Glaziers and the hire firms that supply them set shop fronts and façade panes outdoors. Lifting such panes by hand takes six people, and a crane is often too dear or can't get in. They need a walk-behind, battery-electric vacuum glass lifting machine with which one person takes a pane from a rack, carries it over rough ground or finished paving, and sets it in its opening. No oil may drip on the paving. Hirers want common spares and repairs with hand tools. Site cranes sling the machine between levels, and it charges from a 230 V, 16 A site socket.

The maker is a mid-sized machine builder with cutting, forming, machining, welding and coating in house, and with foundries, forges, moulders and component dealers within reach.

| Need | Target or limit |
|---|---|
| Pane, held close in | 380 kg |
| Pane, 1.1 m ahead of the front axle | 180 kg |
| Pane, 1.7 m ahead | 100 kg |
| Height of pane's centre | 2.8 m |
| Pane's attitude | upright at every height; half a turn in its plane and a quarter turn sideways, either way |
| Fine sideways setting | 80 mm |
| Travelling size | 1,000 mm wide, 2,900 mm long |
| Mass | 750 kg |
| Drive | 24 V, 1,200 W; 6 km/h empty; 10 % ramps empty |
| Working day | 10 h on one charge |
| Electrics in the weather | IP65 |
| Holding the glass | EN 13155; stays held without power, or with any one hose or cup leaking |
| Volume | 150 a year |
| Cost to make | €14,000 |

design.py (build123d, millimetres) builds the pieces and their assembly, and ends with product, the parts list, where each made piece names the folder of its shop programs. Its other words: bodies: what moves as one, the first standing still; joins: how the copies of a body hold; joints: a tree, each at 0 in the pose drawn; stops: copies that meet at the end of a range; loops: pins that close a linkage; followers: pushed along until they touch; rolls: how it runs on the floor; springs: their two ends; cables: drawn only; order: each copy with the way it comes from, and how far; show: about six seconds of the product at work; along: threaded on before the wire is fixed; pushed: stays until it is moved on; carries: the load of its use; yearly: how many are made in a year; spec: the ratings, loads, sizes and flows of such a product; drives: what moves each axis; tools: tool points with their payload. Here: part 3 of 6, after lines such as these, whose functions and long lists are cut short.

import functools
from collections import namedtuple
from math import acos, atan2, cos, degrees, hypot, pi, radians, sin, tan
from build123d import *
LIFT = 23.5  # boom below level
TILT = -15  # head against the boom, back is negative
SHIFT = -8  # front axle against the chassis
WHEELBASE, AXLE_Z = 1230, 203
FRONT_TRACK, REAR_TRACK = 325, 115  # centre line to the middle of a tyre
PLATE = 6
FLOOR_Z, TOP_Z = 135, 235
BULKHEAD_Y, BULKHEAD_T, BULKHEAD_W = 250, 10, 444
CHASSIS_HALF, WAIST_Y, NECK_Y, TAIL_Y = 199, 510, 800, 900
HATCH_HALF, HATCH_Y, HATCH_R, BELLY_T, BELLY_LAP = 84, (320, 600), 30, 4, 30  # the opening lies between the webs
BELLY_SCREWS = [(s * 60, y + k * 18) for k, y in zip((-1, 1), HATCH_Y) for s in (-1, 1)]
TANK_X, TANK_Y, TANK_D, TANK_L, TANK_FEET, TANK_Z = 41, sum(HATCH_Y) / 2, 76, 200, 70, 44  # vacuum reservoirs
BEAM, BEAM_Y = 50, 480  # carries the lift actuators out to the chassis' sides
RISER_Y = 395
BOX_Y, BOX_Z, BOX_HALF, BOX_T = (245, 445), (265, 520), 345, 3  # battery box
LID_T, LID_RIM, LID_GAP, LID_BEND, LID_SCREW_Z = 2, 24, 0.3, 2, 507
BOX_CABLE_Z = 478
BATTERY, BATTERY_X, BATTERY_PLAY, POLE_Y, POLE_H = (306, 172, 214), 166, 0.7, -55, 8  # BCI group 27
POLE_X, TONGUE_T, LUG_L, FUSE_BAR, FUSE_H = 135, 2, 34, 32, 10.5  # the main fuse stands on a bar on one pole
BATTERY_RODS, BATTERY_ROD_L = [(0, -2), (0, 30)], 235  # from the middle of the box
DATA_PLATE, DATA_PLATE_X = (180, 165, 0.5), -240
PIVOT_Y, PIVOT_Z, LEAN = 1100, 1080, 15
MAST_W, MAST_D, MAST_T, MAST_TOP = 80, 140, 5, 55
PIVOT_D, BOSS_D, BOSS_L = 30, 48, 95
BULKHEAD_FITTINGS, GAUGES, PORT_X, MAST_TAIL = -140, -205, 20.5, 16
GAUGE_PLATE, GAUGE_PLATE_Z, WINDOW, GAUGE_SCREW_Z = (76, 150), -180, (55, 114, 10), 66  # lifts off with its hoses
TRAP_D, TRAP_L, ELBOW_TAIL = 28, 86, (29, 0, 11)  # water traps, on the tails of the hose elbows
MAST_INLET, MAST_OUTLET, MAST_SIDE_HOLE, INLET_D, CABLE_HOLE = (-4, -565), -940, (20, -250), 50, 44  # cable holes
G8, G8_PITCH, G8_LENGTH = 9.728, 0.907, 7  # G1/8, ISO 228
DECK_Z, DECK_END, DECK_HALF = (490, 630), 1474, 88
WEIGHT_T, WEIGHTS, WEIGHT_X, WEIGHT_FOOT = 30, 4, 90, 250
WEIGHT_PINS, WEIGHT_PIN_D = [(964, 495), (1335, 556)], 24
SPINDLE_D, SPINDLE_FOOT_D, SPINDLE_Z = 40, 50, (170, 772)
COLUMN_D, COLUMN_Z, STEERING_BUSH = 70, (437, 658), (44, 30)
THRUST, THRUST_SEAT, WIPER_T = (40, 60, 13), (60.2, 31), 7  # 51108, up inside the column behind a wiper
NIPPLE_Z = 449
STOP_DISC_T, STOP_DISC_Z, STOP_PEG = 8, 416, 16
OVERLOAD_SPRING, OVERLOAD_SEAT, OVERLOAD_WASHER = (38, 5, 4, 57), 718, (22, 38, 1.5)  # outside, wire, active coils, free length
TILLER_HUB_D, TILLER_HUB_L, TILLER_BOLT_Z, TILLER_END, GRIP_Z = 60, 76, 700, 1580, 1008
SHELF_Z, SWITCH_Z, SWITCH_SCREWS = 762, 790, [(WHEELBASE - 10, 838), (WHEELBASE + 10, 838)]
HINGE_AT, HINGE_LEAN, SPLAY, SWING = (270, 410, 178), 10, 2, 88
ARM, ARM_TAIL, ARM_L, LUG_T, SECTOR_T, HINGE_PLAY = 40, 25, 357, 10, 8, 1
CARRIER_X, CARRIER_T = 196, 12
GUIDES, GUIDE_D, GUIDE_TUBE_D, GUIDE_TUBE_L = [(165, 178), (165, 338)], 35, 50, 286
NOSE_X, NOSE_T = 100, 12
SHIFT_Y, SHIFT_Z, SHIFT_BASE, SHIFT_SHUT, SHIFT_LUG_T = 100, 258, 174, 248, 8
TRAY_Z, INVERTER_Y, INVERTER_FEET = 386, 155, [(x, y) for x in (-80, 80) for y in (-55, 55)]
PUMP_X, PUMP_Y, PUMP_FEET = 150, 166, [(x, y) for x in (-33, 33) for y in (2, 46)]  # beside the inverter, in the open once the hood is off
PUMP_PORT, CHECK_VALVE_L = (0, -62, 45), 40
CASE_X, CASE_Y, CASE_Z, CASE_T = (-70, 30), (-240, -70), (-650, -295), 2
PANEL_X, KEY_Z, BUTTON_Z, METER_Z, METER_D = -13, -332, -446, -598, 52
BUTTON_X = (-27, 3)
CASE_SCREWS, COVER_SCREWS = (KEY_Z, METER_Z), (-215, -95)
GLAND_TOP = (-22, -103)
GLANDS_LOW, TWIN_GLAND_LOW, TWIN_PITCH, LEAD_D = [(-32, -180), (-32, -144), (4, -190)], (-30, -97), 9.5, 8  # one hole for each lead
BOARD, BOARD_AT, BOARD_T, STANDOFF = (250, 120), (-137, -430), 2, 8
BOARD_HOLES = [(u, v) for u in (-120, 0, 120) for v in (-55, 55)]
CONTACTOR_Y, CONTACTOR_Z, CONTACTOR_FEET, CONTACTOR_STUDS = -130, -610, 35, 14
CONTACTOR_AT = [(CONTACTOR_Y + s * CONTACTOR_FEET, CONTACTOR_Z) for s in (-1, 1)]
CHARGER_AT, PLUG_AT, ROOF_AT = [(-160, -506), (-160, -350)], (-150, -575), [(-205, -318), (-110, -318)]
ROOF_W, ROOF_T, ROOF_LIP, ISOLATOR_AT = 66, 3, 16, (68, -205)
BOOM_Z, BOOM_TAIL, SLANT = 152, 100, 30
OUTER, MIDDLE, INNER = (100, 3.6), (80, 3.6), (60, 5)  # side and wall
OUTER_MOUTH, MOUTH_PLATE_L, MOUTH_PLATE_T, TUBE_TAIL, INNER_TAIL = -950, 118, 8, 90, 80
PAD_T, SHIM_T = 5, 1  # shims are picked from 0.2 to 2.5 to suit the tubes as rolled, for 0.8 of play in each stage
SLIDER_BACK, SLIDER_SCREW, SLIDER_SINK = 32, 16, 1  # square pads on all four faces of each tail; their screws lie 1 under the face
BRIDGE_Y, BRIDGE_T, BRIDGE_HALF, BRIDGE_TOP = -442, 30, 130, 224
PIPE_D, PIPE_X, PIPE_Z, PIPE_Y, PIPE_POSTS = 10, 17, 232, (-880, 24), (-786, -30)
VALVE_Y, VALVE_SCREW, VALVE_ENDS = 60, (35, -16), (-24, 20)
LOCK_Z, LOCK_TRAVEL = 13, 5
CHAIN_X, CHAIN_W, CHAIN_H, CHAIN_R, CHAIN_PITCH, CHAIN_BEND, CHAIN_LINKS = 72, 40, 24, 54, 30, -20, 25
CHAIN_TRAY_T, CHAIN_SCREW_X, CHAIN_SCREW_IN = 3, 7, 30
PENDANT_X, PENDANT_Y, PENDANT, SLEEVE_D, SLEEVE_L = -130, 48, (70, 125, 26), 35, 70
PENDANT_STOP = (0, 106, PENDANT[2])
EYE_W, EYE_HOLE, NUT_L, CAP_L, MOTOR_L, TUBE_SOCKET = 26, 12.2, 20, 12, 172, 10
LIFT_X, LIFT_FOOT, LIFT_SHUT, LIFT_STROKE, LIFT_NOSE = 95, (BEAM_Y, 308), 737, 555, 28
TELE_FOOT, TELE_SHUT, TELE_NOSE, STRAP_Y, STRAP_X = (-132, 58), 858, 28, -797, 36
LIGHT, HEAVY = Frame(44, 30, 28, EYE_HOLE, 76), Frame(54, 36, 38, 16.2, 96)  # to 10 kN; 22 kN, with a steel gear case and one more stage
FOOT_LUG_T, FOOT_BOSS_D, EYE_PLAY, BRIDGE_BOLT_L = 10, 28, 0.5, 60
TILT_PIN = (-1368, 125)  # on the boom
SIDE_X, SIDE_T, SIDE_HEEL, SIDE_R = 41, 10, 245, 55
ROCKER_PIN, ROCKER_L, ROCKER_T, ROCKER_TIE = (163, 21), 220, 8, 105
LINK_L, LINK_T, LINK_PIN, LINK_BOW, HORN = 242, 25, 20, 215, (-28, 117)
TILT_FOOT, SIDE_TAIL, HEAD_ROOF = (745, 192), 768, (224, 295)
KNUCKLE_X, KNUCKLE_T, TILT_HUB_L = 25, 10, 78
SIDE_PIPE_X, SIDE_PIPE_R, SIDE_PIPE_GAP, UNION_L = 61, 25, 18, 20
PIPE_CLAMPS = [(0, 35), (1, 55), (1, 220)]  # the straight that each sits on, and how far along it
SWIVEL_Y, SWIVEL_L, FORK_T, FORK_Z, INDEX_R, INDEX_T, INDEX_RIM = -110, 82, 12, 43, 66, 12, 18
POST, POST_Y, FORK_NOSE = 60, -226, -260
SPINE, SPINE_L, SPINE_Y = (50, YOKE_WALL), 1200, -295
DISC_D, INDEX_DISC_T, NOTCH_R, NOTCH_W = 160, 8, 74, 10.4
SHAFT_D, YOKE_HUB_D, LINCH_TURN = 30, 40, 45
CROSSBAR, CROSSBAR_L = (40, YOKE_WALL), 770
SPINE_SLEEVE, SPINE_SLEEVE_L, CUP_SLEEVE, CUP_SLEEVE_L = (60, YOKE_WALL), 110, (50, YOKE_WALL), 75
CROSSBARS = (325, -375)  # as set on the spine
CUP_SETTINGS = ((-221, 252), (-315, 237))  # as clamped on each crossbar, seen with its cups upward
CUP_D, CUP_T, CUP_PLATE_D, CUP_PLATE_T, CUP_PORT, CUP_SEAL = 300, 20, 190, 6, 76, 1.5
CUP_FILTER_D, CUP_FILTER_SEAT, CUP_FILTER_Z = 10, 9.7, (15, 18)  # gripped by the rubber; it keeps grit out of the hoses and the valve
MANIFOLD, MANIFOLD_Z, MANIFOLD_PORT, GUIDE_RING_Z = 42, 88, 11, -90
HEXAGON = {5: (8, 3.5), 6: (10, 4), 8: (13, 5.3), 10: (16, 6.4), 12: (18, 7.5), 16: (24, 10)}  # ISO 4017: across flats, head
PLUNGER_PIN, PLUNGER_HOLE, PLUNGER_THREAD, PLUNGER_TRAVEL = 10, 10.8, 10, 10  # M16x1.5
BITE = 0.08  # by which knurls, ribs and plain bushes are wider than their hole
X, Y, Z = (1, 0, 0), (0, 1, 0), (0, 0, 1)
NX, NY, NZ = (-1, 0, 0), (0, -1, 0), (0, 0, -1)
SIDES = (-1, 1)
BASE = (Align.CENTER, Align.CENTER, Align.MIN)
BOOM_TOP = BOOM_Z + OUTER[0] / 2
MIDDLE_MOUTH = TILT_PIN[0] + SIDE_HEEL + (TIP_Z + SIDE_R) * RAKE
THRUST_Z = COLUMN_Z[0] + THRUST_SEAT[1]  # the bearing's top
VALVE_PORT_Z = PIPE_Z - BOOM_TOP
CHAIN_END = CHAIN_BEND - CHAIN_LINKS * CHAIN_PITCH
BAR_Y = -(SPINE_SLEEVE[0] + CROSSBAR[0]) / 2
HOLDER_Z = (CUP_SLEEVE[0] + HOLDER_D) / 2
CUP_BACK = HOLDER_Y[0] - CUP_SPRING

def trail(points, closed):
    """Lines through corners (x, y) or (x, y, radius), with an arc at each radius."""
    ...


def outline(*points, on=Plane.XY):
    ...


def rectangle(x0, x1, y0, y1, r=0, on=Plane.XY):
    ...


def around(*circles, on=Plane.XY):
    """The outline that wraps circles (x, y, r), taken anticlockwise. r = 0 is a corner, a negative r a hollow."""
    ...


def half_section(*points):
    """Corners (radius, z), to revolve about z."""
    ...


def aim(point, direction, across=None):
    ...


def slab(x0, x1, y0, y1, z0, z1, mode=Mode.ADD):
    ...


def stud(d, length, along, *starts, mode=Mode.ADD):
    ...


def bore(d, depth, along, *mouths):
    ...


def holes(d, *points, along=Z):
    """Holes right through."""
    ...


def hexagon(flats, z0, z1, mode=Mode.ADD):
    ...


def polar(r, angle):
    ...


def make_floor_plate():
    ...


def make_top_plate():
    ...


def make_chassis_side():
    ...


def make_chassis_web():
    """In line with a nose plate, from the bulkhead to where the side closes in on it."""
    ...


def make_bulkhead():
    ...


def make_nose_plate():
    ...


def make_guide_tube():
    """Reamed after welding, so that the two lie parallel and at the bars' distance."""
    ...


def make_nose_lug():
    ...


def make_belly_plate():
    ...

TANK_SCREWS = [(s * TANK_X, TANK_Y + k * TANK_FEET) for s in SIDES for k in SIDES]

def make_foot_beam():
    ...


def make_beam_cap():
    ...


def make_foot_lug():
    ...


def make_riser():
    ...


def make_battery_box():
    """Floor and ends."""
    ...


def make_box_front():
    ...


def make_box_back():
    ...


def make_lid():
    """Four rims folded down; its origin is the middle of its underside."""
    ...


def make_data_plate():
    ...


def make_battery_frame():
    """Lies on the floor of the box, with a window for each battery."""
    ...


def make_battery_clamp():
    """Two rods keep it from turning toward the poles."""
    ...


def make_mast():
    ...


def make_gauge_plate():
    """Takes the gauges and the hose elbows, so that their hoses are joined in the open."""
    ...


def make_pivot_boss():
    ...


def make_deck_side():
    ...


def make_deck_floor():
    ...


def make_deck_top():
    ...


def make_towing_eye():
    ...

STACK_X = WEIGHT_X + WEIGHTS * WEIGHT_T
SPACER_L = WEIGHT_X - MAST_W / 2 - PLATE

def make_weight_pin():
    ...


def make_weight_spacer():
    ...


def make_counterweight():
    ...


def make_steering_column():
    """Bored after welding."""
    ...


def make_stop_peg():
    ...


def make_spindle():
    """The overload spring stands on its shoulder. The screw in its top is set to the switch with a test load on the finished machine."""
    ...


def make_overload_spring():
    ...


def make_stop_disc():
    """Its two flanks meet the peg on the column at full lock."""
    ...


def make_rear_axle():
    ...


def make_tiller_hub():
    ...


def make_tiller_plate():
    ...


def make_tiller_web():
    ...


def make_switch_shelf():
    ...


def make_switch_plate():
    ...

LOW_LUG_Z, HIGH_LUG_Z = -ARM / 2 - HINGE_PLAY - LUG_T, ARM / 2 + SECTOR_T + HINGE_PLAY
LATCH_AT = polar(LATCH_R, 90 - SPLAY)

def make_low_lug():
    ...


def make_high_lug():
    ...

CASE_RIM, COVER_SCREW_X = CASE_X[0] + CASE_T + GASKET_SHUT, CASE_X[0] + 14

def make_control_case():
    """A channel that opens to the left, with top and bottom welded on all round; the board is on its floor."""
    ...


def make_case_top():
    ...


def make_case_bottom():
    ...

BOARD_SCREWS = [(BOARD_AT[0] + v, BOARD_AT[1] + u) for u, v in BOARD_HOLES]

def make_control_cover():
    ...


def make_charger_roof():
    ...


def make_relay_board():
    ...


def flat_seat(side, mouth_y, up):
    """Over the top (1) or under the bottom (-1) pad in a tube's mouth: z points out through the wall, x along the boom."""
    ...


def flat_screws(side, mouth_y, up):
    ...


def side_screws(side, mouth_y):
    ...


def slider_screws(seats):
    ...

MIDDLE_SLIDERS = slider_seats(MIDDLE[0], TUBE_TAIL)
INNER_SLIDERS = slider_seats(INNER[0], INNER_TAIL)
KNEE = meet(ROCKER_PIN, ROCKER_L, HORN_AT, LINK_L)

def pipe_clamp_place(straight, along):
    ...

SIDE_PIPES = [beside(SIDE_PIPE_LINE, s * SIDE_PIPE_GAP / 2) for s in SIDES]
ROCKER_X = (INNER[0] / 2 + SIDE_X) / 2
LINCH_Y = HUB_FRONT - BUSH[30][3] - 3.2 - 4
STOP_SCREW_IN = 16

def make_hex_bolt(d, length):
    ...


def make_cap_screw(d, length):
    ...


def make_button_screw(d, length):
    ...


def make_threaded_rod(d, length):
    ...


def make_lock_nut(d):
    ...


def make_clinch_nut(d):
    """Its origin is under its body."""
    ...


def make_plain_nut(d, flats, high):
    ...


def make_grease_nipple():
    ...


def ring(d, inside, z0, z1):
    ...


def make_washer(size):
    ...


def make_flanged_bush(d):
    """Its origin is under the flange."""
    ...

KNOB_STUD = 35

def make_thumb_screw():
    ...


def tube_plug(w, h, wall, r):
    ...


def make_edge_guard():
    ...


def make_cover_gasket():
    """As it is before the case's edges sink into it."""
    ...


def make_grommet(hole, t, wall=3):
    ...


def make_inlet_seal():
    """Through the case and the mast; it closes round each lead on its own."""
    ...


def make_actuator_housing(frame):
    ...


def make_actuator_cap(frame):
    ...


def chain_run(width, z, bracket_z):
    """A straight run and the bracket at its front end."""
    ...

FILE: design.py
def make_chain_moving():
    """The bend and the upper run; the bend rolls along the lower run"""
    h, hub = CHAIN_H / 2, (CHAIN_BEND, CHAIN_R)
    with BuildPart() as chain:
        chain_run(CHAIN_W, 2 * CHAIN_R, 2 * CHAIN_R - h)
        for s in SIDES:
            with BuildSketch(Plane.YZ.offset(s * (CHAIN_W / 2 - 1.75))):
                with Locations(hub):
                    Circle(CHAIN_R + h - 2.5)
                    Circle(CHAIN_R - h + 2.5, mode=Mode.SUBTRACT)
                    Rectangle(200, 200, align=(Align.MAX, Align.CENTER), mode=Mode.SUBTRACT)
            extrude(amount=1.75, both=True)
        for r, long in ((CHAIN_R + h - 2, 21), (CHAIN_R - h + 2, 13)):
            with Locations(*(Pos(0, *hub) * Rot(a, 0, 0) * Pos(0, r, 0) for a in (-15, 15, 45, 75))):
                Box(CHAIN_W, 3.6, long)
        with Locations(*(Pos(s * CHAIN_W / 2, *hub) * Rot(a, 0, 0) * Pos(0, CHAIN_R, 0) for s in SIDES for a in range(-60, 61, 30))):
            Box(1.6, CHAIN_H, 1, mode=Mode.SUBTRACT)
    return chain.part


# ======================================================================== Bought units: vacuum
def make_cup_pad():
    """Its origin is the back of its plate; z points to the glass."""
    r, t, face = CUP_D / 2, CUP_PLATE_T, CUP_T + CUP_PLATE_T - 5
    grooves = [p for k in range(11) for a in [24 + 10 * k] for p in ((a + 1, face), (a + 1, face - 1.5), (a - 1, face - 1.5), (a - 1, face))[::-1]]
    with BuildPart() as pad:
        revolve(half_section((9, t), (9, face), *grooves, (r - 16, face), (r - 13, face + 1.5), (r - 1, face + 5), (r, face + 4), (r - 2, face + 1.5), (r - 20, t + 4), (r - 45, t)), Axis.Z)
        for count, start, turn in ((18, 24, 0), (18, 54, 10), (36, 94, 5)):
            with Locations(*(Rot(0, 0, turn + k * 360 / count) * Pos(start, 0, face - 1.5) for k in range(count))):
                Box(r - 19 - start, 2, 2, align=(Align.MIN, Align.CENTER, Align.MIN), mode=Mode.SUBTRACT)
        holes(CUP_FILTER_SEAT, (CUP_PORT, 0))
    return pad.part


def make_cup_filter():
    with BuildPart() as disc:
        stud(CUP_FILTER_D, CUP_FILTER_Z[1] - CUP_FILTER_Z[0], Z, (0, 0, 0))
    return disc.part


def make_cup_plate():
    with BuildPart() as plate:
        revolve(half_section((5.25, 0), (CUP_PLATE_D / 2 - 2, 0), (CUP_PLATE_D / 2, 2), (CUP_PLATE_D / 2, CUP_PLATE_T), (5.25, CUP_PLATE_T)), Axis.Z)
        holes(G8, (CUP_PORT, 0))
    return plate.part


def make_hose_fitting():
    with BuildPart() as fitting:
        hexagon(14, 0, 5)
        stud(G8, G8_LENGTH, NZ, (0, 0, 0))
        stud(11, 18, Z, (0, 0, 5))
        holes(5, (0, 0))
    return fitting.part


def make_hose_elbow(through=0):
    """Its tail points along x; through is the length of a second tail behind the wall."""
    with BuildPart() as elbow:
        stud(G8, 6, NZ, (0, 0, 0))
        slab(-7, 7, -7, 7, 0, 18)
        stud(11, 22, X, (7, 0, 11))
        stud(8, 6 + through, NZ, (0, 0, 0))
        bore(5, 19 + through, Z, (0, 0, -6 - through))
        bore(5, 29, X, (0, 0, 11))
    return elbow.part


def make_pipe_fitting():
    """Screws into the valve, and closes on a 10 mm pipe with its olive and nut."""
    stop = VALVE_Y + VALVE_ENDS[0] - PIPE_Y[1]
    with BuildPart() as fitting:
        stud(G8, G8_LENGTH, NZ, (0, 0, 0))
        hexagon(14, 0, 6)
        stud(14, stop - 6, Z, (0, 0, 6))
        hexagon(17, stop, stop + 14)
        bore(PIPE_D, 14, Z, (0, 0, stop))
        holes(6, (0, 0))
    return fitting.part


def make_gauge_tee():
    """Its origin is the end of the gauge's tail; z points into the mast, x to the hose from the reservoir."""
    with BuildPart() as tee:
        stud(12, 20, Z, (0, 0, -12))
        stud(8, 10, Z, (0, 0, 8))
        stud(8, 18, X, (0, 0, 3))
        bore(6, 12, NZ, (0, 0, 0))
        holes(5, (0, 0))
        bore(5, 18, X, (0, 0, 3))
    return tee.part


def make_coupling():
    """Grips a 10 mm pipe; z points to the hose."""
    with BuildPart() as coupling:
        hexagon(16, -14, 4)
        revolve(half_section((0, 4), (7, 4), (7, 12), (8.5, 12), (8.5, 32), (5.5, 34), (5.5, 52), (0, 52)), Axis.Z)
        bore(PIPE_D, 14, NZ, (0, 0, 0))
        holes(6, (0, 0))
    return coupling.part


def make_pipe_union():
    """Its origin is the end of the pipe; z points to the hose."""
    with BuildPart() as union:
        stud(17, 2 * UNION_L - 2, Z, (0, 0, 2 - UNION_L))
        bore(PIPE_D, UNION_L, NZ, (0, 0, 0))
        bore(PIPE_D, UNION_L, Z, (0, 0, 2))
        holes(7, (0, 0))
    return union.part


CLAMP_H = SIDE_PIPE_X - SIDE_X - SIDE_T


def make_pipe_clamp():
    """One half, for two pipes along x; its origin lies between them."""
    with BuildPart() as clamp:
        extrude(rectangle(-11, 11, -19, 19, 3, on=Plane.XY.offset(0.3)), CLAMP_H - 0.3, dir=Z)
        holes(PIPE_D, *((0, s * SIDE_PIPE_GAP / 2, 0) for s in SIDES), along=X)
        holes(5.5, (0, 0))
    return clamp.part


VALVE_TOP, LOCK_COLLAR = VALVE_PORT_Z + 10, 14

def make_valve_body():
    """Twin three-way valve; its origin is on the boom."""
    z, (front, rear), (x, y) = VALVE_PORT_Z, VALVE_ENDS, VALVE_SCREW
    with BuildPart() as valve:
        slab(-x - 9, x + 9, y - 8, y + 8, 0, 6)
        slab(-26, 26, front, rear, 0, VALVE_TOP)
        slab(-38, -26, -4, rear - 2, 8, z)  # position switch
        holes(6, *((s * PIPE_X, 0, z) for s in SIDES), along=Y)
        bore(G8, 9, Y, *((s * PIPE_X, front, z) for s in SIDES))
        bore(G8, 9, NY, *((s * PIPE_X, rear, z) for s in SIDES))
        holes(4.5, *((s * x, y) for s in SIDES))
        bore(10.1, VALVE_TOP - LOCK_Z, NZ, (0, 0, VALVE_TOP))
        bore(20.2, 10.2, Z, (0, 0, LOCK_Z - 5.1))
        bore(5.1, 26, X, (0, 0, LOCK_Z))
        bore(8.2, LOCK_TRAVEL + 2, X, (LOCK_COLLAR, 0, LOCK_Z))
    return valve.part


def make_valve_lever():
    """Its origin is on the boom. The collar on its stem has a hole for the lock at release, and one at hold."""
    top = VALVE_TOP
    with BuildPart() as lever:
        revolve(half_section((0, LOCK_Z - 5), (10, LOCK_Z - 5), (10, LOCK_Z + 5), (5, LOCK_Z + 5), (5, top + 0.3), (22, top + 0.3), (22, top + 4), (9, top + 8), (9, top + 14), (0, top + 14)), Axis.Z)
        bore(5.2, 5, NX, (10, 0, LOCK_Z))
        bore(5.2, 5, Y, (0, -10, LOCK_Z))
        stud(8, 85, Y, (0, 0, top + 9.5))
        with Locations((0, 88, top + 9.5)):
            Sphere(8)
    return lever.part


def make_valve_lock():
    """Sprung into the stem: one hand has to hold it out while the other turns the lever. Its origin is the stem's axis."""
    with BuildPart() as lock:
        revolve(half_section((0, 6), (2, 6), (2.5, 6.5), (2.5, LOCK_COLLAR), (4, LOCK_COLLAR), (4, LOCK_COLLAR + 2), (2.5, LOCK_COLLAR + 2), (2.5, 26.3), (5, 26.3), (5, 34), (9, 38), (9, 43, 2), (0, 44)), Axis.Z)
    return lock.part


def make_gauge():
    with BuildPart() as gauge:
        stud(G8, 8, NZ, (0, 0, 0))
        slab(-7, 7, -7, 7, 0, 8)
        revolve(half_section((0, 8), (17, 8), (19.5, 10.5), (19.5, 34), (17.5, 34), (17.5, 31), (0, 31)), Axis.Z)
        with PolarLocations(14, 11, -45, 297):
            with Locations((0, 0, 31)):
                Box(4, 0.8, 0.6, mode=Mode.SUBTRACT)
        stud(6, 6 + MAST_TAIL, NZ, (0, 0, 0))
        bore(3, 10 + MAST_TAIL, Z, (0, 0, -6 - MAST_TAIL))
    return gauge.part


def make_vacuum_tank():
    h, r = TANK_L / 2, TANK_D / 2
    with BuildPart() as tank:
        revolve(Pos(0, 0, TANK_Z) * outline((-h, 0), (h, 0), (h, r, 14), (-h, r, 14)), Axis((0, 0, TANK_Z), X))
        for s in SIDES:
            slab(s * TANK_FEET - 10, s * TANK_FEET + 10, -22, 22, 0, 16)
        stud(20, 12, Z, (0, 0, 0))
        revolve(Pos(0, 0, TANK_Z) * outline((9 - h, 0), (h - 9, 0), (h - 9, r - 3, 10), (9 - h, r - 3, 10)), Axis((0, 0, TANK_Z), X), mode=Mode.SUBTRACT)
        bore(6, 7, Z, *((s * TANK_FEET, 0, 0) for s in SIDES))
        bore(G8, 14, Z, (0, 0, 0))  # drain, at the lowest line
        holes(G8, (0, 0, TANK_Z), along=X)
    return tank.part


def make_drain_plug():
    with BuildPart() as plug:
        stud(G8, G8_LENGTH, NZ, (0, 0, 0))
        stud(14, 3, Z, (0, 0, 0))
        hexagon(10, 3, 9)
    return plug.part


def make_water_trap():
    """Upright in the hose from the valve; its origin is the end of the elbow's tail. Water and grit stay in the sight bowl round the standpipe, whose filter passes only air."""
    r, top = TRAP_D / 2, TRAP_L - 20
    with BuildPart() as trap:
        revolve(half_section((5.5, -12), (7, -12), (7, 8), (r, 8, 3), (r, top, 3), (5.5, top), (5.5, TRAP_L), (2.5, TRAP_L), (2.5, top - 3), (r - 2, top - 3), (r - 2, 11),
                             (4, 11), (4, top - 15), (2.5, top - 15), (2.5, 0), (5.5, 0)), Axis.Z)
        stud(8, 9, X, (r - 1.5, 0, 15))  # drain screw
    return trap.part


def make_check_valve():
    with BuildPart() as valve:
        stud(G8, G8_LENGTH, NZ, (0, 0, 0))
        hexagon(19, 0, CHECK_VALVE_L)
        stud(26, CHECK_VALVE_L - 16, Z, (0, 0, 8))  # filter
        bore(G8, 9, NZ, (0, 0, CHECK_VALVE_L))
        holes(5, (0, 0))
    return valve.part


def make_vacuum_switch():
    """On a tee, whose branch goes to the reservoir."""
    with BuildPart() as switch:
        stud(G8, G8_LENGTH, NZ, (0, 0, 0))
        slab(-9, 9, -9, 9, 0, 16)
        stud(9, 14, Y, (0, 9, 8))
        stud(28, 30, Z, (0, 0, 16))
        bore(5, 18, Z, (0, 0, -G8_LENGTH))
        bore(5, 23, Y, (0, 0, 8))
    return switch.part


def make_vacuum_pump():
    with BuildPart() as pump:
        extrude(rectangle(-40, 40, -8, 56, 6), PLATE, dir=Z)
        slab(-22, 22, -48, 55, 0, 12)  # rubber mounts
        stud(52, 75, Y, (0, -15, 37))
        extrude(rectangle(-30, 30, PUMP_PORT[1], -12, 8, on=Plane.XY.offset(12)), 66, dir=Z)
        stud(12, 8, NY, (14, PUMP_PORT[1], 69))  # exhaust silencer
        bore(G8, 9, Y, PUMP_PORT)
        holes(5.5, *PUMP_FEET)
    return pump.part


# ======================================================================== Bought units: electrics
def make_battery():
    (length, w, h) = BATTERY
    with BuildPart() as battery:
        extrude(rectangle(-length / 2, length / 2, -w / 2, w / 2, 6), h, dir=Z)
        stud(18, POLE_H, Z, *((s * POLE_X, POLE_Y, h) for s in SIDES))
        bore(8, 16, NZ, *((s * POLE_X, POLE_Y, h + POLE_H) for s in SIDES))
    return battery.part


def make_main_fuse():
    """A bar on the pole, with the fuse on an insulated stud at its other end."""
    with BuildPart() as fuse:
        extrude(rectangle(-FUSE_BAR - 11, 10, -10, 10, 3), TONGUE_T, dir=Z)
        slab(-FUSE_BAR - 11, -FUSE_BAR + 11, -9.5, 9.5, TONGUE_T, TONGUE_T + FUSE_H)
        stud(8, 12, Z, (-FUSE_BAR, 0, TONGUE_T + FUSE_H))
        holes(8.4, (0, 0))
    return fuse.part


def make_cable_lug():
    """Its barrel points along y."""
    with BuildPart() as lug:
        extrude(around((0, 0, 8), (4, 16, 0), (-4, 16, 0)), TONGUE_T, dir=Z)
        stud(9, LUG_L - 14, Y, (0, 14, 4))
        holes(8.4, (0, 0))
    return lug.part


def make_inverter():
    with BuildPart() as inverter:
        extrude(rectangle(-90, 90, -66, 66, 6), 10, dir=Z)
        extrude(rectangle(-70, 70, -62, 62, 8, on=Plane.XY.offset(10)), 42, dir=Z)
        stud(14, 12, Z, *((x, 35, 52) for x in (-50, -25, 0, 25, 50)))
        slab(-25, 25, -45, -20, 52, 62)
        holes(6.6, *INVERTER_FEET)
    return inverter.part


def make_contactor():
    with BuildPart() as contactor:
        slab(-12, 12, -43, 43, 0, 3)
        extrude(rectangle(-22, 22, -26, 26, 5), 55, dir=Z)
        stud(8, 14, Z, *((0, s * CONTACTOR_STUDS, 55) for s in SIDES))
        holes(5.5, *((0, s * CONTACTOR_FEET) for s in SIDES))
    return contactor.part


def make_charger():
    half = (CHARGER_AT[1][1] - CHARGER_AT[0][1]) / 2
    with BuildPart() as charger:
        extrude(rectangle(-half - 8, half + 8, -25, 25, 5), 3, dir=Z)
        extrude(rectangle(8 - half, half - 8, -58, 58, 10), 42, dir=Z)
        with Locations(*((x, 0, 42) for x in range(-60, 61, 10))):
            Box(3, 104, 10, align=BASE)
        holes(4.5, (-half, 0), (half, 0))
    return charger.part


def make_mains_plug():
    with BuildPart() as plug:
        revolve(half_section((0, 0), (22, 0), (22, 36), (25, 36), (25, 48), (21, 52), (19, 100), (13, 108), (13, 124), (0, 124)), Axis.Z)
    return plug.part


def make_plug_clip():
    """Its origin is on the box; the plug lies along x."""
    with BuildPart() as clip:
        stud(48, 18, X, (-9, 0, 31))
        slab(-9, 9, -10, 10, 0, 12)
        holes(44, (0, 0, 31), along=X)
        slab(-9, 9, -16, 16, 31, 60, Mode.SUBTRACT)
        holes(5.5, (0, 0))
        bore(11, 20, Z, (0, 0, 3))
    return clip.part


def panel_part(body_d, behind, *front):
    """A part for a round panel hole, threaded for its nut. front: corners of what shows."""
    r = body_d / 2
    with BuildPart() as piece:
        revolve(half_section((0, -behind), (r, -behind), (r, 0), *front), Axis.Z)
    return piece.part


def make_panel_nut(d):
    return ring(d + 6, d, -5, 0)


def make_key_switch():
    with BuildPart() as switch:
        add(panel_part(22, 40, (18, 0), (18, 8), (14, 10), (14, 18), (0, 18)))
        extrude(rectangle(-11, 11, 17, 42, 6, on=Plane.XZ), 3, both=True)
    return switch.part


def make_panel_button():
    return panel_part(22, 40, (14, 0), (14, 7), (11, 9), (11, 13, 2), (0, 14))


def make_battery_meter():
    return panel_part(METER_D, 40, (28.5, 0), (28.5, 3), (26, 6), (23, 6), (22, 3), (0, 3))


def make_stop_button():
    return panel_part(22, STOP_DEPTH, (14.75, 0), (14.75, 11), (9, 11), (9, 20), (20, 20), (20, 32, 4), (0, 39))


def make_isolator():
    with BuildPart() as isolator:
        add(panel_part(22, 30, (15, 0), (15, 8), (7, 10), (7, 18), (0, 18)))
        slab(-4, 4, -28, 14, 16, 30)
    return isolator.part


def cable_gland(d, *ways):
    """Its seal has a hole for each lead."""
    r = d / 2
    with BuildPart() as gland:
        add(panel_part(d, 10, (r + 3, 0), (r + 3, 6), (r + 1, 6), (r + 2, 18), (r - 1, GLAND_H), (0, GLAND_H)))
        holes(LEAD_D, *((x, 0) for x in ways))
    return gland.part


GLAND_H, TWIN_WAYS = 24, [s * TWIN_PITCH / 2 for s in SIDES]


def make_overload_switch():
    """Its origin is the tip of its plunger. That trips at 1 of its 6 of travel, and is drawn as the setting screw holds it, pressed in by 3"""
    with BuildPart() as switch:
        stud(10, 10, Z, (0, 0, 0))
        extrude(rectangle(-18, 18, -20, 20, 4, on=Plane.XY.offset(10)), 78, dir=Z)
        holes(5.5, *((0, y - WHEELBASE, z - SWITCH_Z) for y, z in SWITCH_SCREWS), along=X)
    return switch.part


def make_pendant():
    w, length, h = PENDANT
    with BuildPart() as pendant:
        extrude(rectangle(-w / 2, w / 2, 0, length, 12), h, dir=Z)
        fillet(pendant.faces().sort_by(Axis.Z)[-1].edges(), 6)
        stud(14, 1.5, Z, *((s * 13, 15 + 17 * k, h) for s in SIDES for k in range(5)))
        bore(16, 18, NZ, PENDANT_STOP)
        bore(20.1, 3, Z, (0, length / 2, 0))
    return pendant.part


def make_pendant_stop():
    return panel_part(16, 18, (10, 0), (10, 5), (6, 5), (6, 10), (15, 10), (15, 17, 3), (0, 21))


def make_magnet():
    with BuildPart() as magnet:
        stud(20, 3, Z, (0, 0, 0))
    return magnet.part


# The tiller head's origin is its mounting face.
HEAD_ROWS = [(0, 40, 33), (60, 46, 37), (130, 58, 40), (200, 62, 38), (236, 56, 34)]  # y, half width, half height
HEAD_SPLIT, WING_Y, WING_Z, GRIP_D, GRIP_DROOP = 20, 185, 4, 32, 14
STOP_AT, STOP_DEPTH = (0, 62, 40), 47  # the stop button stands between the driver's hands, clear of all that moves


def tiller_shell():
    return Solid.make_loft([rectangle(-w, w, -h, h, 18, on=Plane.XZ.offset(-y)).outer_wire() for y, w, h in HEAD_ROWS])


def make_tiller_head():
    with BuildPart() as head:
        add(tiller_shell())
        slab(-80, 80, 30, 240, HEAD_SPLIT, 60, Mode.SUBTRACT)
        for s in SIDES:
            path = Pos(0, 0, -4) * Rot(0, s * GRIP_DROOP, 0) * trail([(s * 30, 52), (s * 190, 72, 40), (s * 190, 185, 40), (s * 40, 140)], False)
            sweep(Face(Wire.make_circle(GRIP_D / 2, Plane(path @ 0, z_dir=path % 0))), path=path)
        bore(8, 16, Y, (0, 0, -18), (0, 0, 18))
        bore(30, STOP_DEPTH + 8, NZ, STOP_AT)
        holes(12, (0, WING_Y, WING_Z), along=X)
    return head.part


def make_tiller_cover():
    with BuildPart() as cover:
        add(tiller_shell())
        slab(-80, 80, 30, 240, HEAD_SPLIT, 60, Mode.INTERSECT)
        stud(36, 10, NZ, STOP_AT)
        holes(22, STOP_AT)
    return cover.part


def make_throttle():
    with BuildPart() as wings:
        stud(12, 132, X, (-66, 0, 0))
        for s in SIDES:
            extrude(around((0, 0, 15), (18, 30, 7), (-26, 26, 7), on=Plane.YZ.offset(s * 65)), 28, dir=(s, 0, 0))
    return wings.part


def make_belly_button():
    with BuildPart() as button:
        extrude(rectangle(-50, 50, -36, 40, 14, on=Plane.XZ), 28, dir=Y)
        fillet(button.faces().sort_by(Axis.Y)[-1].edges(), 10)
    return button.part


# ======================================================================== Where the links stand
def side(x):
    """For a plate drawn as seen from the side."""
    return Location(Plane.YZ.offset(x))


def across(y):
    """For a plate drawn as seen from the front."""
    return Location(Plane.XZ.offset(-y))


def pair(place, flip="y"):
    """Left and right: the left is the mirror image of place, for a piece that is symmetric across its own flip axis."""
    plane = Plane(place)
    origin, x, z = (Vector(-v.X, v.Y, v.Z) for v in (plane.origin, plane.x_dir, plane.z_dir))
    return [aim(origin, -z if flip == "z" else z, -x if flip == "x" else x), place]


def toward(a, b, x=0, facing=X):
    """From one pin to another in a plane square to x."""
    return aim((x, *a), (0, b[0] - a[0], b[1] - a[1]), facing)


def lever(x, a, b):
    return side(x) * Pos(*a) * Rot(0, 0, degrees(atan2(b[1] - a[1], b[0] - a[0])))


def at(frame, x=0, y=0, z=0):
    return [round(v, 4) for v in (frame * Pos(x, y, z)).position]


def way(frame, direction):
    return [round(v, 6) for v in (frame * Pos(*direction)).position - frame.position]


O = Location()
MAST = Pos(0, PIVOT_Y, PIVOT_Z) * Rot(-LEAN, 0, 0)
CARRIER = Pos(SHIFT, 0, 0)
STEERING = Pos(0, WHEELBASE, 0)
TILLER_HEAD = Pos(0, TILLER_END + PLATE, GRIP_Z)
FRONT_WHEELS = [CARRIER * p for p in pair(aim((FRONT_TRACK, 0, AXLE_Z), X, Z))]
REAR_WHEELS = pair(aim((REAR_TRACK, WHEELBASE, AXLE_Z), X, Z))
WHEELS = FRONT_WHEELS + REAR_WHEELS
HINGE = Pos(*HINGE_AT) * Rot(0, HINGE_LEAN, 0)
STABILISER = HINGE * Rot(0, 0, -SPLAY)
STUBS = pair(STABILISER * aim((0, ARM_L, 0), (0, *polar(1, HINGE_LEAN)), X))
BOOM = Pos(0, PIVOT_Y, PIVOT_Z) * Rot(LIFT, 0, 0)
TUBES = BOOM * Pos(0, 0, BOOM_Z)
VALVE = BOOM * Pos(0, VALVE_Y, BOOM_TOP)
VALVE_LOCK = VALVE * aim((0, 0, LOCK_Z), X, Y)
CRADLE = BOOM * Pos(PENDANT_X, PENDANT_Y, SLEEVE_D / 2)
PENDANT_AT = CRADLE * Pos(0, -PENDANT[1] / 2, 2)
TIP = BOOM * Pos(0, *TILT_PIN)
HEAD = TIP * Rot(TILT, 0, 0)
YOKE = HEAD * Pos(0, SPINE_Y, 0)
BARS = [YOKE * Pos(0, 0, z) * Rot(0, turn, 0) for z, turn in zip(CROSSBARS, (0, 180))]
SLIDES = [bar * Pos(x, BAR_Y, 0) for bar, settings in zip(BARS, CUP_SETTINGS) for x in settings]
CUPS = [slide * aim((0, CUP_BACK, HOLDER_Z), NY, X) * Rot(0, 0, port) for slide, port in zip(SLIDES, (42, 200, 247, 31))]
CUP_ELBOWS = [cup * Pos(CUP_PORT, 0, 0) * Rot(0, 0, turn) * Rot(180, 0, 0) for cup, turn in zip(CUPS, (55, 160, 90, 160))]
MANIFOLD_AT = YOKE * Pos(SPINE[0] / 2, 0, MANIFOLD_Z)
MANIFOLD_PORTS = [MANIFOLD_AT * aim(p, d, Y) for y in (-MANIFOLD_PORT, MANIFOLD_PORT) for p, d in (((MANIFOLD, y, 0), X), ((MANIFOLD / 2, y, MANIFOLD / 2), Z), ((MANIFOLD / 2, y, -MANIFOLD / 2), NZ))]
PIPE_ENDS = [TIP * toward(line[-1], (2 * line[-1][0] - line[-2][0], 2 * line[-1][1] - line[-2][1]), SIDE_PIPE_X) for line in SIDE_PIPES]
UNIONS = [*(BOOM * aim((s * PIPE_X, PIPE_Y[0], PIPE_Z), NY) for s in SIDES), *(TIP * aim((SIDE_PIPE_X, *line[0]), Y) for line in SIDE_PIPES)]
CLAMPS = [TIP * side(SIDE_PIPE_X) * pipe_clamp_place(*p) for p in PIPE_CLAMPS]

LIFT_TOP = at(BOOM, 0, BRIDGE_Y, BOOM_Z)[1:]
LIFT_LENGTH = hypot(LIFT_TOP[0] - LIFT_FOOT[0], LIFT_TOP[1] - LIFT_FOOT[1])
LIFTERS = [toward(LIFT_FOOT, LIFT_TOP, s * LIFT_X) for s in SIDES]
TELE_EYE = (TELE_FOOT[0] - TELE_SHUT, TELE_FOOT[1])
PUSHER = BOOM * toward(TELE_FOOT, TELE_EYE, facing=NX)
TILT_LENGTH = hypot(KNEE[0] - TILT_FOOT[0], KNEE[1] - TILT_FOOT[1])
TILTER = TIP * toward(TILT_FOOT, KNEE)
SHIFTER = aim((SHIFT_BASE, SHIFT_Y, SHIFT_Z), NX, NY)
LATCHES = [*pair(HINGE * Pos(*LATCH_AT, HIGH_LUG_Z + LUG_T)), HEAD * aim((0, FORK_NOSE + PLUNGER_THREAD, NOTCH_R), Y, X)]
SWIVEL_LATCH = HEAD * Pos(0, SWIVEL_Y - INDEX_R, FORK_Z + FORK_T)
CASE_FLOOR = CASE_X[1] - CASE_T
BOARD_PLACE = MAST * aim((CASE_FLOOR - STANDOFF, *BOARD_AT), NX, Z)
BATTERIES = [Pos(s * BATTERY_X, sum(BOX_Y) / 2, BOX_Z[0] + BOX_T) for s in SIDES]
POLES = [battery * Pos(s * POLE_X, POLE_Y, BATTERY[2] + POLE_H) for battery in BATTERIES for s in SIDES]
FUSE_TOP = POLES[1] * Pos(-FUSE_BAR, 0, TONGUE_T + FUSE_H)
LUGS = [POLES[0], POLES[3], FUSE_TOP, POLES[2]]
CLAMP_AT = Pos(0, sum(BOX_Y) / 2, BOX_Z[0] + BOX_T + BATTERY[2])
INVERTER = CARRIER * Pos(0, INVERTER_Y, TRAY_Z)
TANKS = [Pos(s * TANK_X, TANK_Y, FLOOR_Z) * Rot(0, 0, 90) for s in SIDES]
TANK_PORTS = [tank * aim((s * TANK_L / 2, 0, TANK_Z), (s, 0, 0), Y) for s in SIDES for tank in TANKS]  # the front pair, then the rear pair
PUMPS = [CARRIER * Pos(s * PUMP_X, PUMP_Y, TRAY_Z) for s in SIDES]
CHECK_VALVES = [pump * aim(PUMP_PORT, NY, X) for pump in PUMPS]
VACUUM_SWITCHES = [valve * Pos(0, 0, CHECK_VALVE_L) * Rot(0, 0, s * 90) for s, valve in zip(SIDES, CHECK_VALVES)]
WEIGHT_STACK = [s * (WEIGHT_X + (k + 0.5) * WEIGHT_T) for s in SIDES for k in range(WEIGHTS)]
EYE_LUG_X = EYE_W / 2 + EYE_PLAY + FOOT_LUG_T / 2


def ends(frame, half, y=0, z=0):
    """Both ends of a pin that lies along x."""
    return [frame * p for p in pair(aim((half, y, z), X, Y))]


def raised(places, by):
    return [p * Pos(0, 0, by) for p in places]


WEIGHT_ENDS = [p for y, z in WEIGHT_PINS for p in ends(O, STACK_X, y, z)]
GUIDE_ENDS = [p for y, z in GUIDES for p in ends(CARRIER, CARRIER_X + CARRIER_T, y, z)]
TILT_ENDS = ends(TIP, SIDE_X + SIDE_T)
ROCKER_ENDS = ends(TIP, SIDE_X + SIDE_T, *ROCKER_PIN)
LINK_ENDS = ends(TIP, ROCKER_X + ROCKER_T / 2, *KNEE) + ends(HEAD, KNUCKLE_X + KNUCKLE_T, *HORN)
SWIVEL_ENDS = [HEAD * aim((0, SWIVEL_Y, s * (FORK_Z + FORK_T)), (0, 0, s), X) for s in SIDES]
LINCH = HEAD * Pos(0, SPINE_Y + LINCH_Y, 0) * Rot(0, LINCH_TURN, 0) * Pos(0, 0, SHAFT_D / 2 + 0.1)
SHAFT_END = HEAD * aim((0, POST_Y + POST / 2, 0), Y, X)
MOUTHS = [(*OUTER, OUTER_MOUTH), (*MIDDLE, MIDDLE_MOUTH)]
SIDE_SCREWS = [TUBES * p for w, _, y in MOUTHS for p in side_screws(w, y)]
TOP_SCREWS, BOTTOM_SCREWS = ([TUBES * p for w, _, y in MOUTHS for p in flat_screws(w, y, up)] for up in (1, -1))
SIDE_INSERTS, FLAT_INSERTS = (raised(places, -OUTER[1] - SHIM_T) for places in (SIDE_SCREWS, TOP_SCREWS + BOTTOM_SCREWS))
SLIDERS = [TUBES * p for p in MIDDLE_SLIDERS + INNER_SLIDERS]
SLIDER_HEADS = raised(slider_screws(SLIDERS), SHIM_T + PAD_T - SLIDER_SINK)
CHAIN_SEATS = [BOOM * Pos(CHAIN_X + s * CHAIN_SCREW_X, CHAIN_END - CHAIN_SCREW_IN, BRIDGE_TOP + k * 2 * CHAIN_R) for k in range(2) for s in SIDES]
LID_SEATS = [aim((0, y, LID_SCREW_Z), (0, s, 0)) for s, y in zip(SIDES, BOX_Y)]
KNOB_SEATS = [*(bar * aim((0, SPINE_SLEEVE[0] / 2, 0), Y, X) for bar in BARS), *(slide * aim((0, 0, -CUP_SLEEVE[0] / 2), NZ, X) for slide in SLIDES)]
KNOBS = [*raised(KNOB_SEATS[:2], KNOB_STUD - (SPINE_SLEEVE[0] - SPINE[0]) / 2), *raised(KNOB_SEATS[2:], KNOB_STUD - (CUP_SLEEVE[0] - CROSSBAR[0]) / 2)]
SPINE_STOPS = [YOKE * aim((-SPINE[0] / 2, 0, s * (SPINE_L / 2 - STOP_SCREW_IN)), NX, Y) for s in SIDES]
BAR_STOPS = [bar * aim((s * (CROSSBAR_L / 2 - STOP_SCREW_IN), BAR_Y, CROSSBAR[0] / 2), Z, X) for bar in BARS for s in SIDES]
PIPE_PORTS, VALVE_PORTS = ([VALVE * aim((s * PIPE_X, y, VALVE_PORT_Z), out, X) for s in SIDES] for y, out in zip(VALVE_ENDS, (NY, Y)))
GAUGE_FACE = MAST_D / 2 + PLATE
TAIL_END = GAUGE_FACE - PLATE - MAST_TAIL
MAST_ELBOWS = [MAST * aim((s * PORT_X, GAUGE_FACE, BULKHEAD_FITTINGS), Y, Z) for s in SIDES]
TRAPS = [elbow * aim(ELBOW_TAIL, X, Z) for elbow in MAST_ELBOWS]
GAUGE_TEES = [MAST * aim((s * PORT_X, TAIL_END, GAUGES), NY, NZ) for s in SIDES]
GLANDS = [MAST * aim((*p, CASE_Z[0]), NZ, X) for p in GLANDS_LOW]
TWIN_GLANDS = [MAST * Pos(*GLAND_TOP, CASE_Z[1]), MAST * aim((*TWIN_GLAND_LOW, CASE_Z[0]), NZ, X)]


def side_lining(depth):
    """Left and right in each mouth, so far inside the wall."""
    return [TUBES * side(s * (w / 2 - wall - depth)) * Pos(y, 0) for w, wall, y in MOUTHS for s in SIDES]


def flat_lining(up, depth):
    return [TUBES * flat_seat(w, y, up) * Pos(0, 0, -wall - depth) for w, wall, y in MOUTHS]


def front_panel(x, z):
    return MAST * aim((x, CASE_Y[0], z), NY, X)


def behind_wall(places, t=CASE_T):
    return [p * aim((0, 0, -t), NZ) for p in places]


def right_wall(point, out=0):
    return MAST * aim((CASE_X[1] + out, *point), X, Z)


PANEL = {"Key switch": front_panel(PANEL_X, KEY_Z), "Alarm lamp": front_panel(BUTTON_X[0], BUTTON_Z), "Vacuum button": front_panel(BUTTON_X[1], BUTTON_Z)}
COVER_SEATS = [MAST * aim((COVER_SCREW_X, y, z), (0, 0, s), X) for s, z in zip(SIDES, CASE_Z) for y in COVER_SCREWS]
METER, ISOLATOR = front_panel(PANEL_X, METER_Z), MAST * Pos(*ISOLATOR_AT, CASE_Z[1])


def times(places, piece):
    return [place * piece for place in places]


if __name__ == "__main__":
    housing, cap = make_actuator_housing(LIGHT), make_actuator_cap(LIGHT)
    assembly = Compound(children=[
        Pos(0, 0, FLOOR_Z) * make_floor_plate(),  # Floor plate-1
        Pos(0, 0, TOP_Z - PLATE) * make_top_plate(),  # Top plate-1
        *times(pair(Pos(0, 0, (FLOOR_Z + TOP_Z) / 2), "z"), make_chassis_side()),  # Chassis side
        *times([side(s * NOSE_X) for s in SIDES], make_chassis_web()),  # Chassis web
        across(BULKHEAD_Y + BULKHEAD_T / 2) * make_bulkhead(),  # Bulkhead-1
        *times([side(s * NOSE_X) for s in SIDES], make_nose_plate()),  # Nose plate
        *times([aim((0, y, z), X) for y, z in GUIDES], make_guide_tube()),  # Guide tube
        Pos(0, 0, SHIFT_Z) * make_nose_lug(),  # Nose lug-1
        aim((0, BEAM_Y, TOP_Z + BEAM / 2), X, Y) * make_foot_beam(),  # Foot beam-1
        *times(ends(O, CHASSIS_HALF, BEAM_Y, TOP_Z + BEAM / 2), make_beam_cap()),  # Beam cap
        *times([side(s * LIFT_X + k * EYE_LUG_X) * Pos(*LIFT_FOOT) for s in SIDES for k in SIDES], make_foot_lug()),  # Foot lug
        aim((0, RISER_Y, (TOP_Z + BOX_Z[0]) / 2), X, Y) * make_riser(),  # Riser-1
        O * make_battery_box(),  # Battery box-1
        across(BOX_Y[0] + BOX_T / 2) * make_box_front(),  # Box front-1
        across(BOX_Y[1] - BOX_T / 2) * make_box_back(),  # Box back-1
        MAST * make_mast(),  # Mast-1
        MAST * aim((0, 0, 0), X) * make_pivot_boss(),  # Pivot boss-1
        *times([side(s * (MAST_W + PLATE) / 2) for s in SIDES], make_deck_side()),  # Deck side
        Pos(0, 0, DECK_Z[0]) * make_deck_floor(),  # Deck floor-1
        Pos(0, 0, DECK_Z[1]) * make_deck_top(),  # Deck top-1
        across(DECK_END + PLATE / 2) * make_towing_eye(),  # Towing eye-1
        *times([aim((0, y, z), X) for y, z in WEIGHT_PINS], make_weight_pin()),  # Weight pin
        *times([p for y, z in WEIGHT_PINS for p in ends(O, WEIGHT_X - SPACER_L / 2, y, z)], make_weight_spacer()),  # Weight spacer
        STEERING * make_steering_column(),  # Steering column-1
        across(WHEELBASE - (COLUMN_D + STOP_PEG) / 2) * make_stop_peg(),  # Stop peg-1
        Pos(0, 0, SHELF_Z) * make_switch_shelf(),  # Switch shelf-1
        side(18 + PLATE / 2) * make_switch_plate(),  # Switch plate-1
        *times(pair(HINGE * Pos(0, 0, LOW_LUG_Z + LUG_T / 2), "z"), make_low_lug()),  # Low lug
        *times(pair(HINGE * Pos(0, 0, HIGH_LUG_Z + LUG_T / 2), "z"), make_high_lug()),  # High lug
        MAST * Pos(0, 0, MAST_TOP) * tube_plug(MAST_W, MAST_D, MAST_T, 2 * MAST_T),  # Mast plug-1

        *times([p for y, z in GUIDES for p in ends(O, GUIDE_TUBE_L / 2, y, z)], make_flanged_bush(35)),  # Guide bush
        *times(ends(MAST, BOSS_L / 2), make_flanged_bush(30)),  # Pivot bush
        *times([STEERING * Pos(0, 0, z) for z in (THRUST_Z, COLUMN_Z[1] - STEERING_BUSH[1])], ring(STEERING_BUSH[0] + BITE, SPINDLE_D, 0, STEERING_BUSH[1])),  # Steering bush
        STEERING * Pos(0, 0, COLUMN_Z[0]) * ring(THRUST_SEAT[0] + BITE, SPINDLE_FOOT_D, 0, WIPER_T),  # Spindle wiper-1
        STEERING * aim((0, COLUMN_D / 2, NIPPLE_Z), Y, X) * make_grease_nipple(),  # Grease nipple-1
        *times([side(x) for x in WEIGHT_STACK], make_counterweight()),  # Counterweight
        *times(WEIGHT_ENDS, make_washer(44)),  # Weight washer
        *times(raised(WEIGHT_ENDS, 4), make_cap_screw(12, 25)),  # Weight screw

        Pos(0, 0, FLOOR_Z) * make_belly_plate(),  # Belly plate-1
        *times([aim((x, y, FLOOR_Z - BELLY_T), NZ) for x, y in BELLY_SCREWS + TANK_SCREWS], make_button_screw(6, 10)),  # Belly screw
        *times(TANKS, make_vacuum_tank()),  # Vacuum tank
        *times(TANK_PORTS, make_hose_fitting()),  # Tank fitting
        *times([tank * Rot(180, 0, 0) for tank in TANKS], make_drain_plug()),  # Drain plug
        MAST * across(GAUGE_FACE - PLATE / 2) * make_gauge_plate(),  # Gauge plate-1
        *times([MAST * aim((0, GAUGE_FACE, GAUGE_PLATE_Z + s * GAUGE_SCREW_Z), Y, X) for s in SIDES], make_button_screw(6, 12)),  # Gauge screw
        *times(MAST_ELBOWS, make_hose_elbow(MAST_TAIL)),  # Mast elbow
        *times(TRAPS, make_water_trap()),  # Water trap
        *times([MAST * aim((s * PORT_X, GAUGE_FACE, GAUGES), Y, NX) for s in SIDES], make_gauge()),  # Vacuum gauge
        *times(GAUGE_TEES, make_gauge_tee()),  # Gauge tee

        *times(BATTERIES, make_battery()),  # Battery
        Pos(0, sum(BOX_Y) / 2, BOX_Z[0] + BOX_T) * make_battery_frame(),  # Battery frame-1
        CLAMP_AT * make_battery_clamp(),  # Battery clamp-1
        *times([CLAMP_AT * Pos(*p, BATTERY_ROD_L + 0.5 - BATTERY[2]) for p in BATTERY_RODS], make_threaded_rod(6, BATTERY_ROD_L)),  # Battery rod
        *times([CLAMP_AT * Pos(*p, PLATE) for p in BATTERY_RODS], make_lock_nut(6)),  # Battery nut
        POLES[1] * make_main_fuse(),  # Main fuse-1
        FUSE_TOP * Pos(0, 0, TONGUE_T) * make_lock_nut(8),  # Fuse nut-1
        *times(LUGS, make_cable_lug()),  # Cable lug
        *times(raised(POLES, TONGUE_T), make_hex_bolt(8, 16)),  # Pole screw
        aim((0, BOX_Y[1], BOX_CABLE_Z), Y) * make_grommet(30, BOX_T),  # Box grommet-1
        Pos(0, sum(BOX_Y) / 2, BOX_Z[1]) * make_lid(),  # Lid-1
        Pos(DATA_PLATE_X, sum(BOX_Y) / 2, BOX_Z[1] + LID_T) * make_data_plate(),  # Data plate-1
        *times(raised(LID_SEATS, LID_GAP + LID_T), make_thumb_screw()),  # Lid screw

        MAST * make_control_case(),  # Control case-1
        MAST * Pos(0, 0, CASE_Z[1] - CASE_T) * make_case_top(),  # Case top-1
        MAST * Pos(0, 0, CASE_Z[0]) * make_case_bottom(),  # Case bottom-1
        MAST * make_control_cover(),  # Control cover-1
        MAST * make_cover_gasket(),  # Cover gasket-1
        *times([MAST * aim((PANEL_X, CASE_Y[1] - CASE_T, z), NY, X) for z in CASE_SCREWS], make_cap_screw(5, 8)),  # Case screw
        *times(raised(COVER_SEATS, CASE_T), make_button_screw(4, 8)),  # Cover screw
        *times(behind_wall([*COVER_SEATS, *map(right_wall, CHARGER_AT)]), make_clinch_nut(4)),  # Small clinch nut
        *times([*behind_wall(map(right_wall, (*ROOF_AT, PLUG_AT))), *map(right_wall, CONTACTOR_AT), *behind_wall(LID_SEATS, BOX_T)], make_clinch_nut(5)),  # Clinch nut
        *times([MAST * aim((CASE_X[1], *p), NX, Z) for p in BOARD_SCREWS], ring(4.2 + BITE, 3, 0, STANDOFF + CASE_T)),  # Standoff
        BOARD_PLACE * make_relay_board(),  # Relay board-1
        *times([BOARD_PLACE * Pos(u, v, BOARD_T) for u, v in BOARD_HOLES], make_cap_screw(3, 8)),  # Board screw
        MAST * aim((CASE_FLOOR, CONTACTOR_Y, CONTACTOR_Z), NX, Z) * make_contactor(),  # Contactor-1
        *times([MAST * aim((CASE_FLOOR - 3, *p), NX, Z) for p in CONTACTOR_AT], make_cap_screw(5, 8)),  # Contactor screw
        PANEL["Key switch"] * Rot(0, 0, -50) * make_key_switch(),  # Key switch-1
        PANEL["Alarm lamp"] * make_panel_button(),  # Alarm lamp-1
        PANEL["Vacuum button"] * make_panel_button(),  # Vacuum button-1
        METER * make_battery_meter(),  # Battery meter-1
        *times(GLANDS, cable_gland(20, 0)),  # Cable gland
        *times(TWIN_GLANDS, cable_gland(25, *TWIN_WAYS)),  # Twin gland
        *times([*raised(PANEL.values(), -CASE_T), ISOLATOR * Pos(0, 0, -ROOF_T)], make_panel_nut(22)),  # Panel nut
        METER * Pos(0, 0, -CASE_T) * make_panel_nut(METER_D),  # Meter nut-1
        *times(raised(GLANDS, -CASE_T), make_panel_nut(20)),  # Gland nut
        *times(raised(TWIN_GLANDS, -CASE_T), make_panel_nut(25)),  # Twin gland nut
        MAST * aim((-MAST_W / 2, *MAST_SIDE_HOLE), NX) * make_grommet(30, MAST_T),  # Mast grommet-1
        MAST * aim((MAST_INLET[0], CASE_Y[1] - CASE_T, MAST_INLET[1]), NY, X) * make_inlet_seal(),  # Inlet grommet-1
        MAST * aim((0, -MAST_D / 2, MAST_OUTLET), NY) * make_grommet(CABLE_HOLE, MAST_T, 1.5),  # Outlet grommet-1
        across(BULKHEAD_Y) * make_edge_guard(),  # Edge guard-1
        MAST * make_charger_roof(),  # Charger roof-1
        *times([*(right_wall(p, 3) for p in ROOF_AT), right_wall(PLUG_AT, 3)], make_button_screw(5, 8)),  # Roof screw
        ISOLATOR * make_isolator(),  # Isolator-1
        right_wall((CHARGER_AT[0][0], (CHARGER_AT[0][1] + CHARGER_AT[1][1]) / 2)) * make_charger(),  # Charger-1
        *times([right_wall(p, 3) for p in CHARGER_AT], make_button_screw(4, 8)),  # Charger screw
        right_wall(PLUG_AT) * make_plug_clip(),  # Plug clip-1
        right_wall(PLUG_AT, 31) * aim((-27, 0, 0), X) * Pos(0, 0, 36) * Rot(180, 0, 0) * Pos(0, 0, -18) * make_mains_plug(),  # Mains plug-1
        STEERING * Pos(0, 0, SWITCH_Z) * make_overload_switch(),  # Overload switch-1
        *times([aim((-18, y, z), NX) for y, z in SWITCH_SCREWS], make_cap_screw(5, 45)),  # Switch screw

        STEERING * make_spindle(),  # Spindle-1
        STEERING * Pos(0, 0, OVERLOAD_SEAT) * make_overload_spring(),  # Overload spring-1
        STEERING * Pos(0, 0, SHELF_Z) * ring(OVERLOAD_WASHER[1], OVERLOAD_WASHER[0], -OVERLOAD_WASHER[2], 0),  # Spring washer-1
        STEERING * Pos(0, 0, SWITCH_Z - HEXAGON[8][1]) * make_hex_bolt(8, 25),  # Setting screw-1
        STEERING * Pos(0, 0, SPINDLE_Z[1]) * make_plain_nut(8, HEXAGON[8][0], 4),  # Setting nut-1
        STEERING * Pos(0, 0, STOP_DISC_Z) * make_stop_disc(),  # Stop disc-1
        aim((0, WHEELBASE, AXLE_Z), X) * make_rear_axle(),  # Rear axle-1
        STEERING * Pos(0, 0, THRUST_Z) * ring(THRUST[1] - 1, THRUST[0], -THRUST[2], -THRUST[2] / 2),  # Thrust shaft washer-1
        STEERING * Pos(0, 0, THRUST_Z) * ring(THRUST[1], THRUST[0] + 0.2, -THRUST[2] / 2, 0),  # Thrust housing washer-1
        STEERING * Pos(0, 0, TILLER_BOLT_Z) * make_tiller_hub(),  # Tiller hub-1
        *times([side(s * (TILLER_HUB_D + PLATE) / 2) for s in SIDES], make_tiller_plate()),  # Tiller plate
        aim((0, 1430, 850), (0, -1, 0.09), X) * make_tiller_web(),  # Tiller web-1
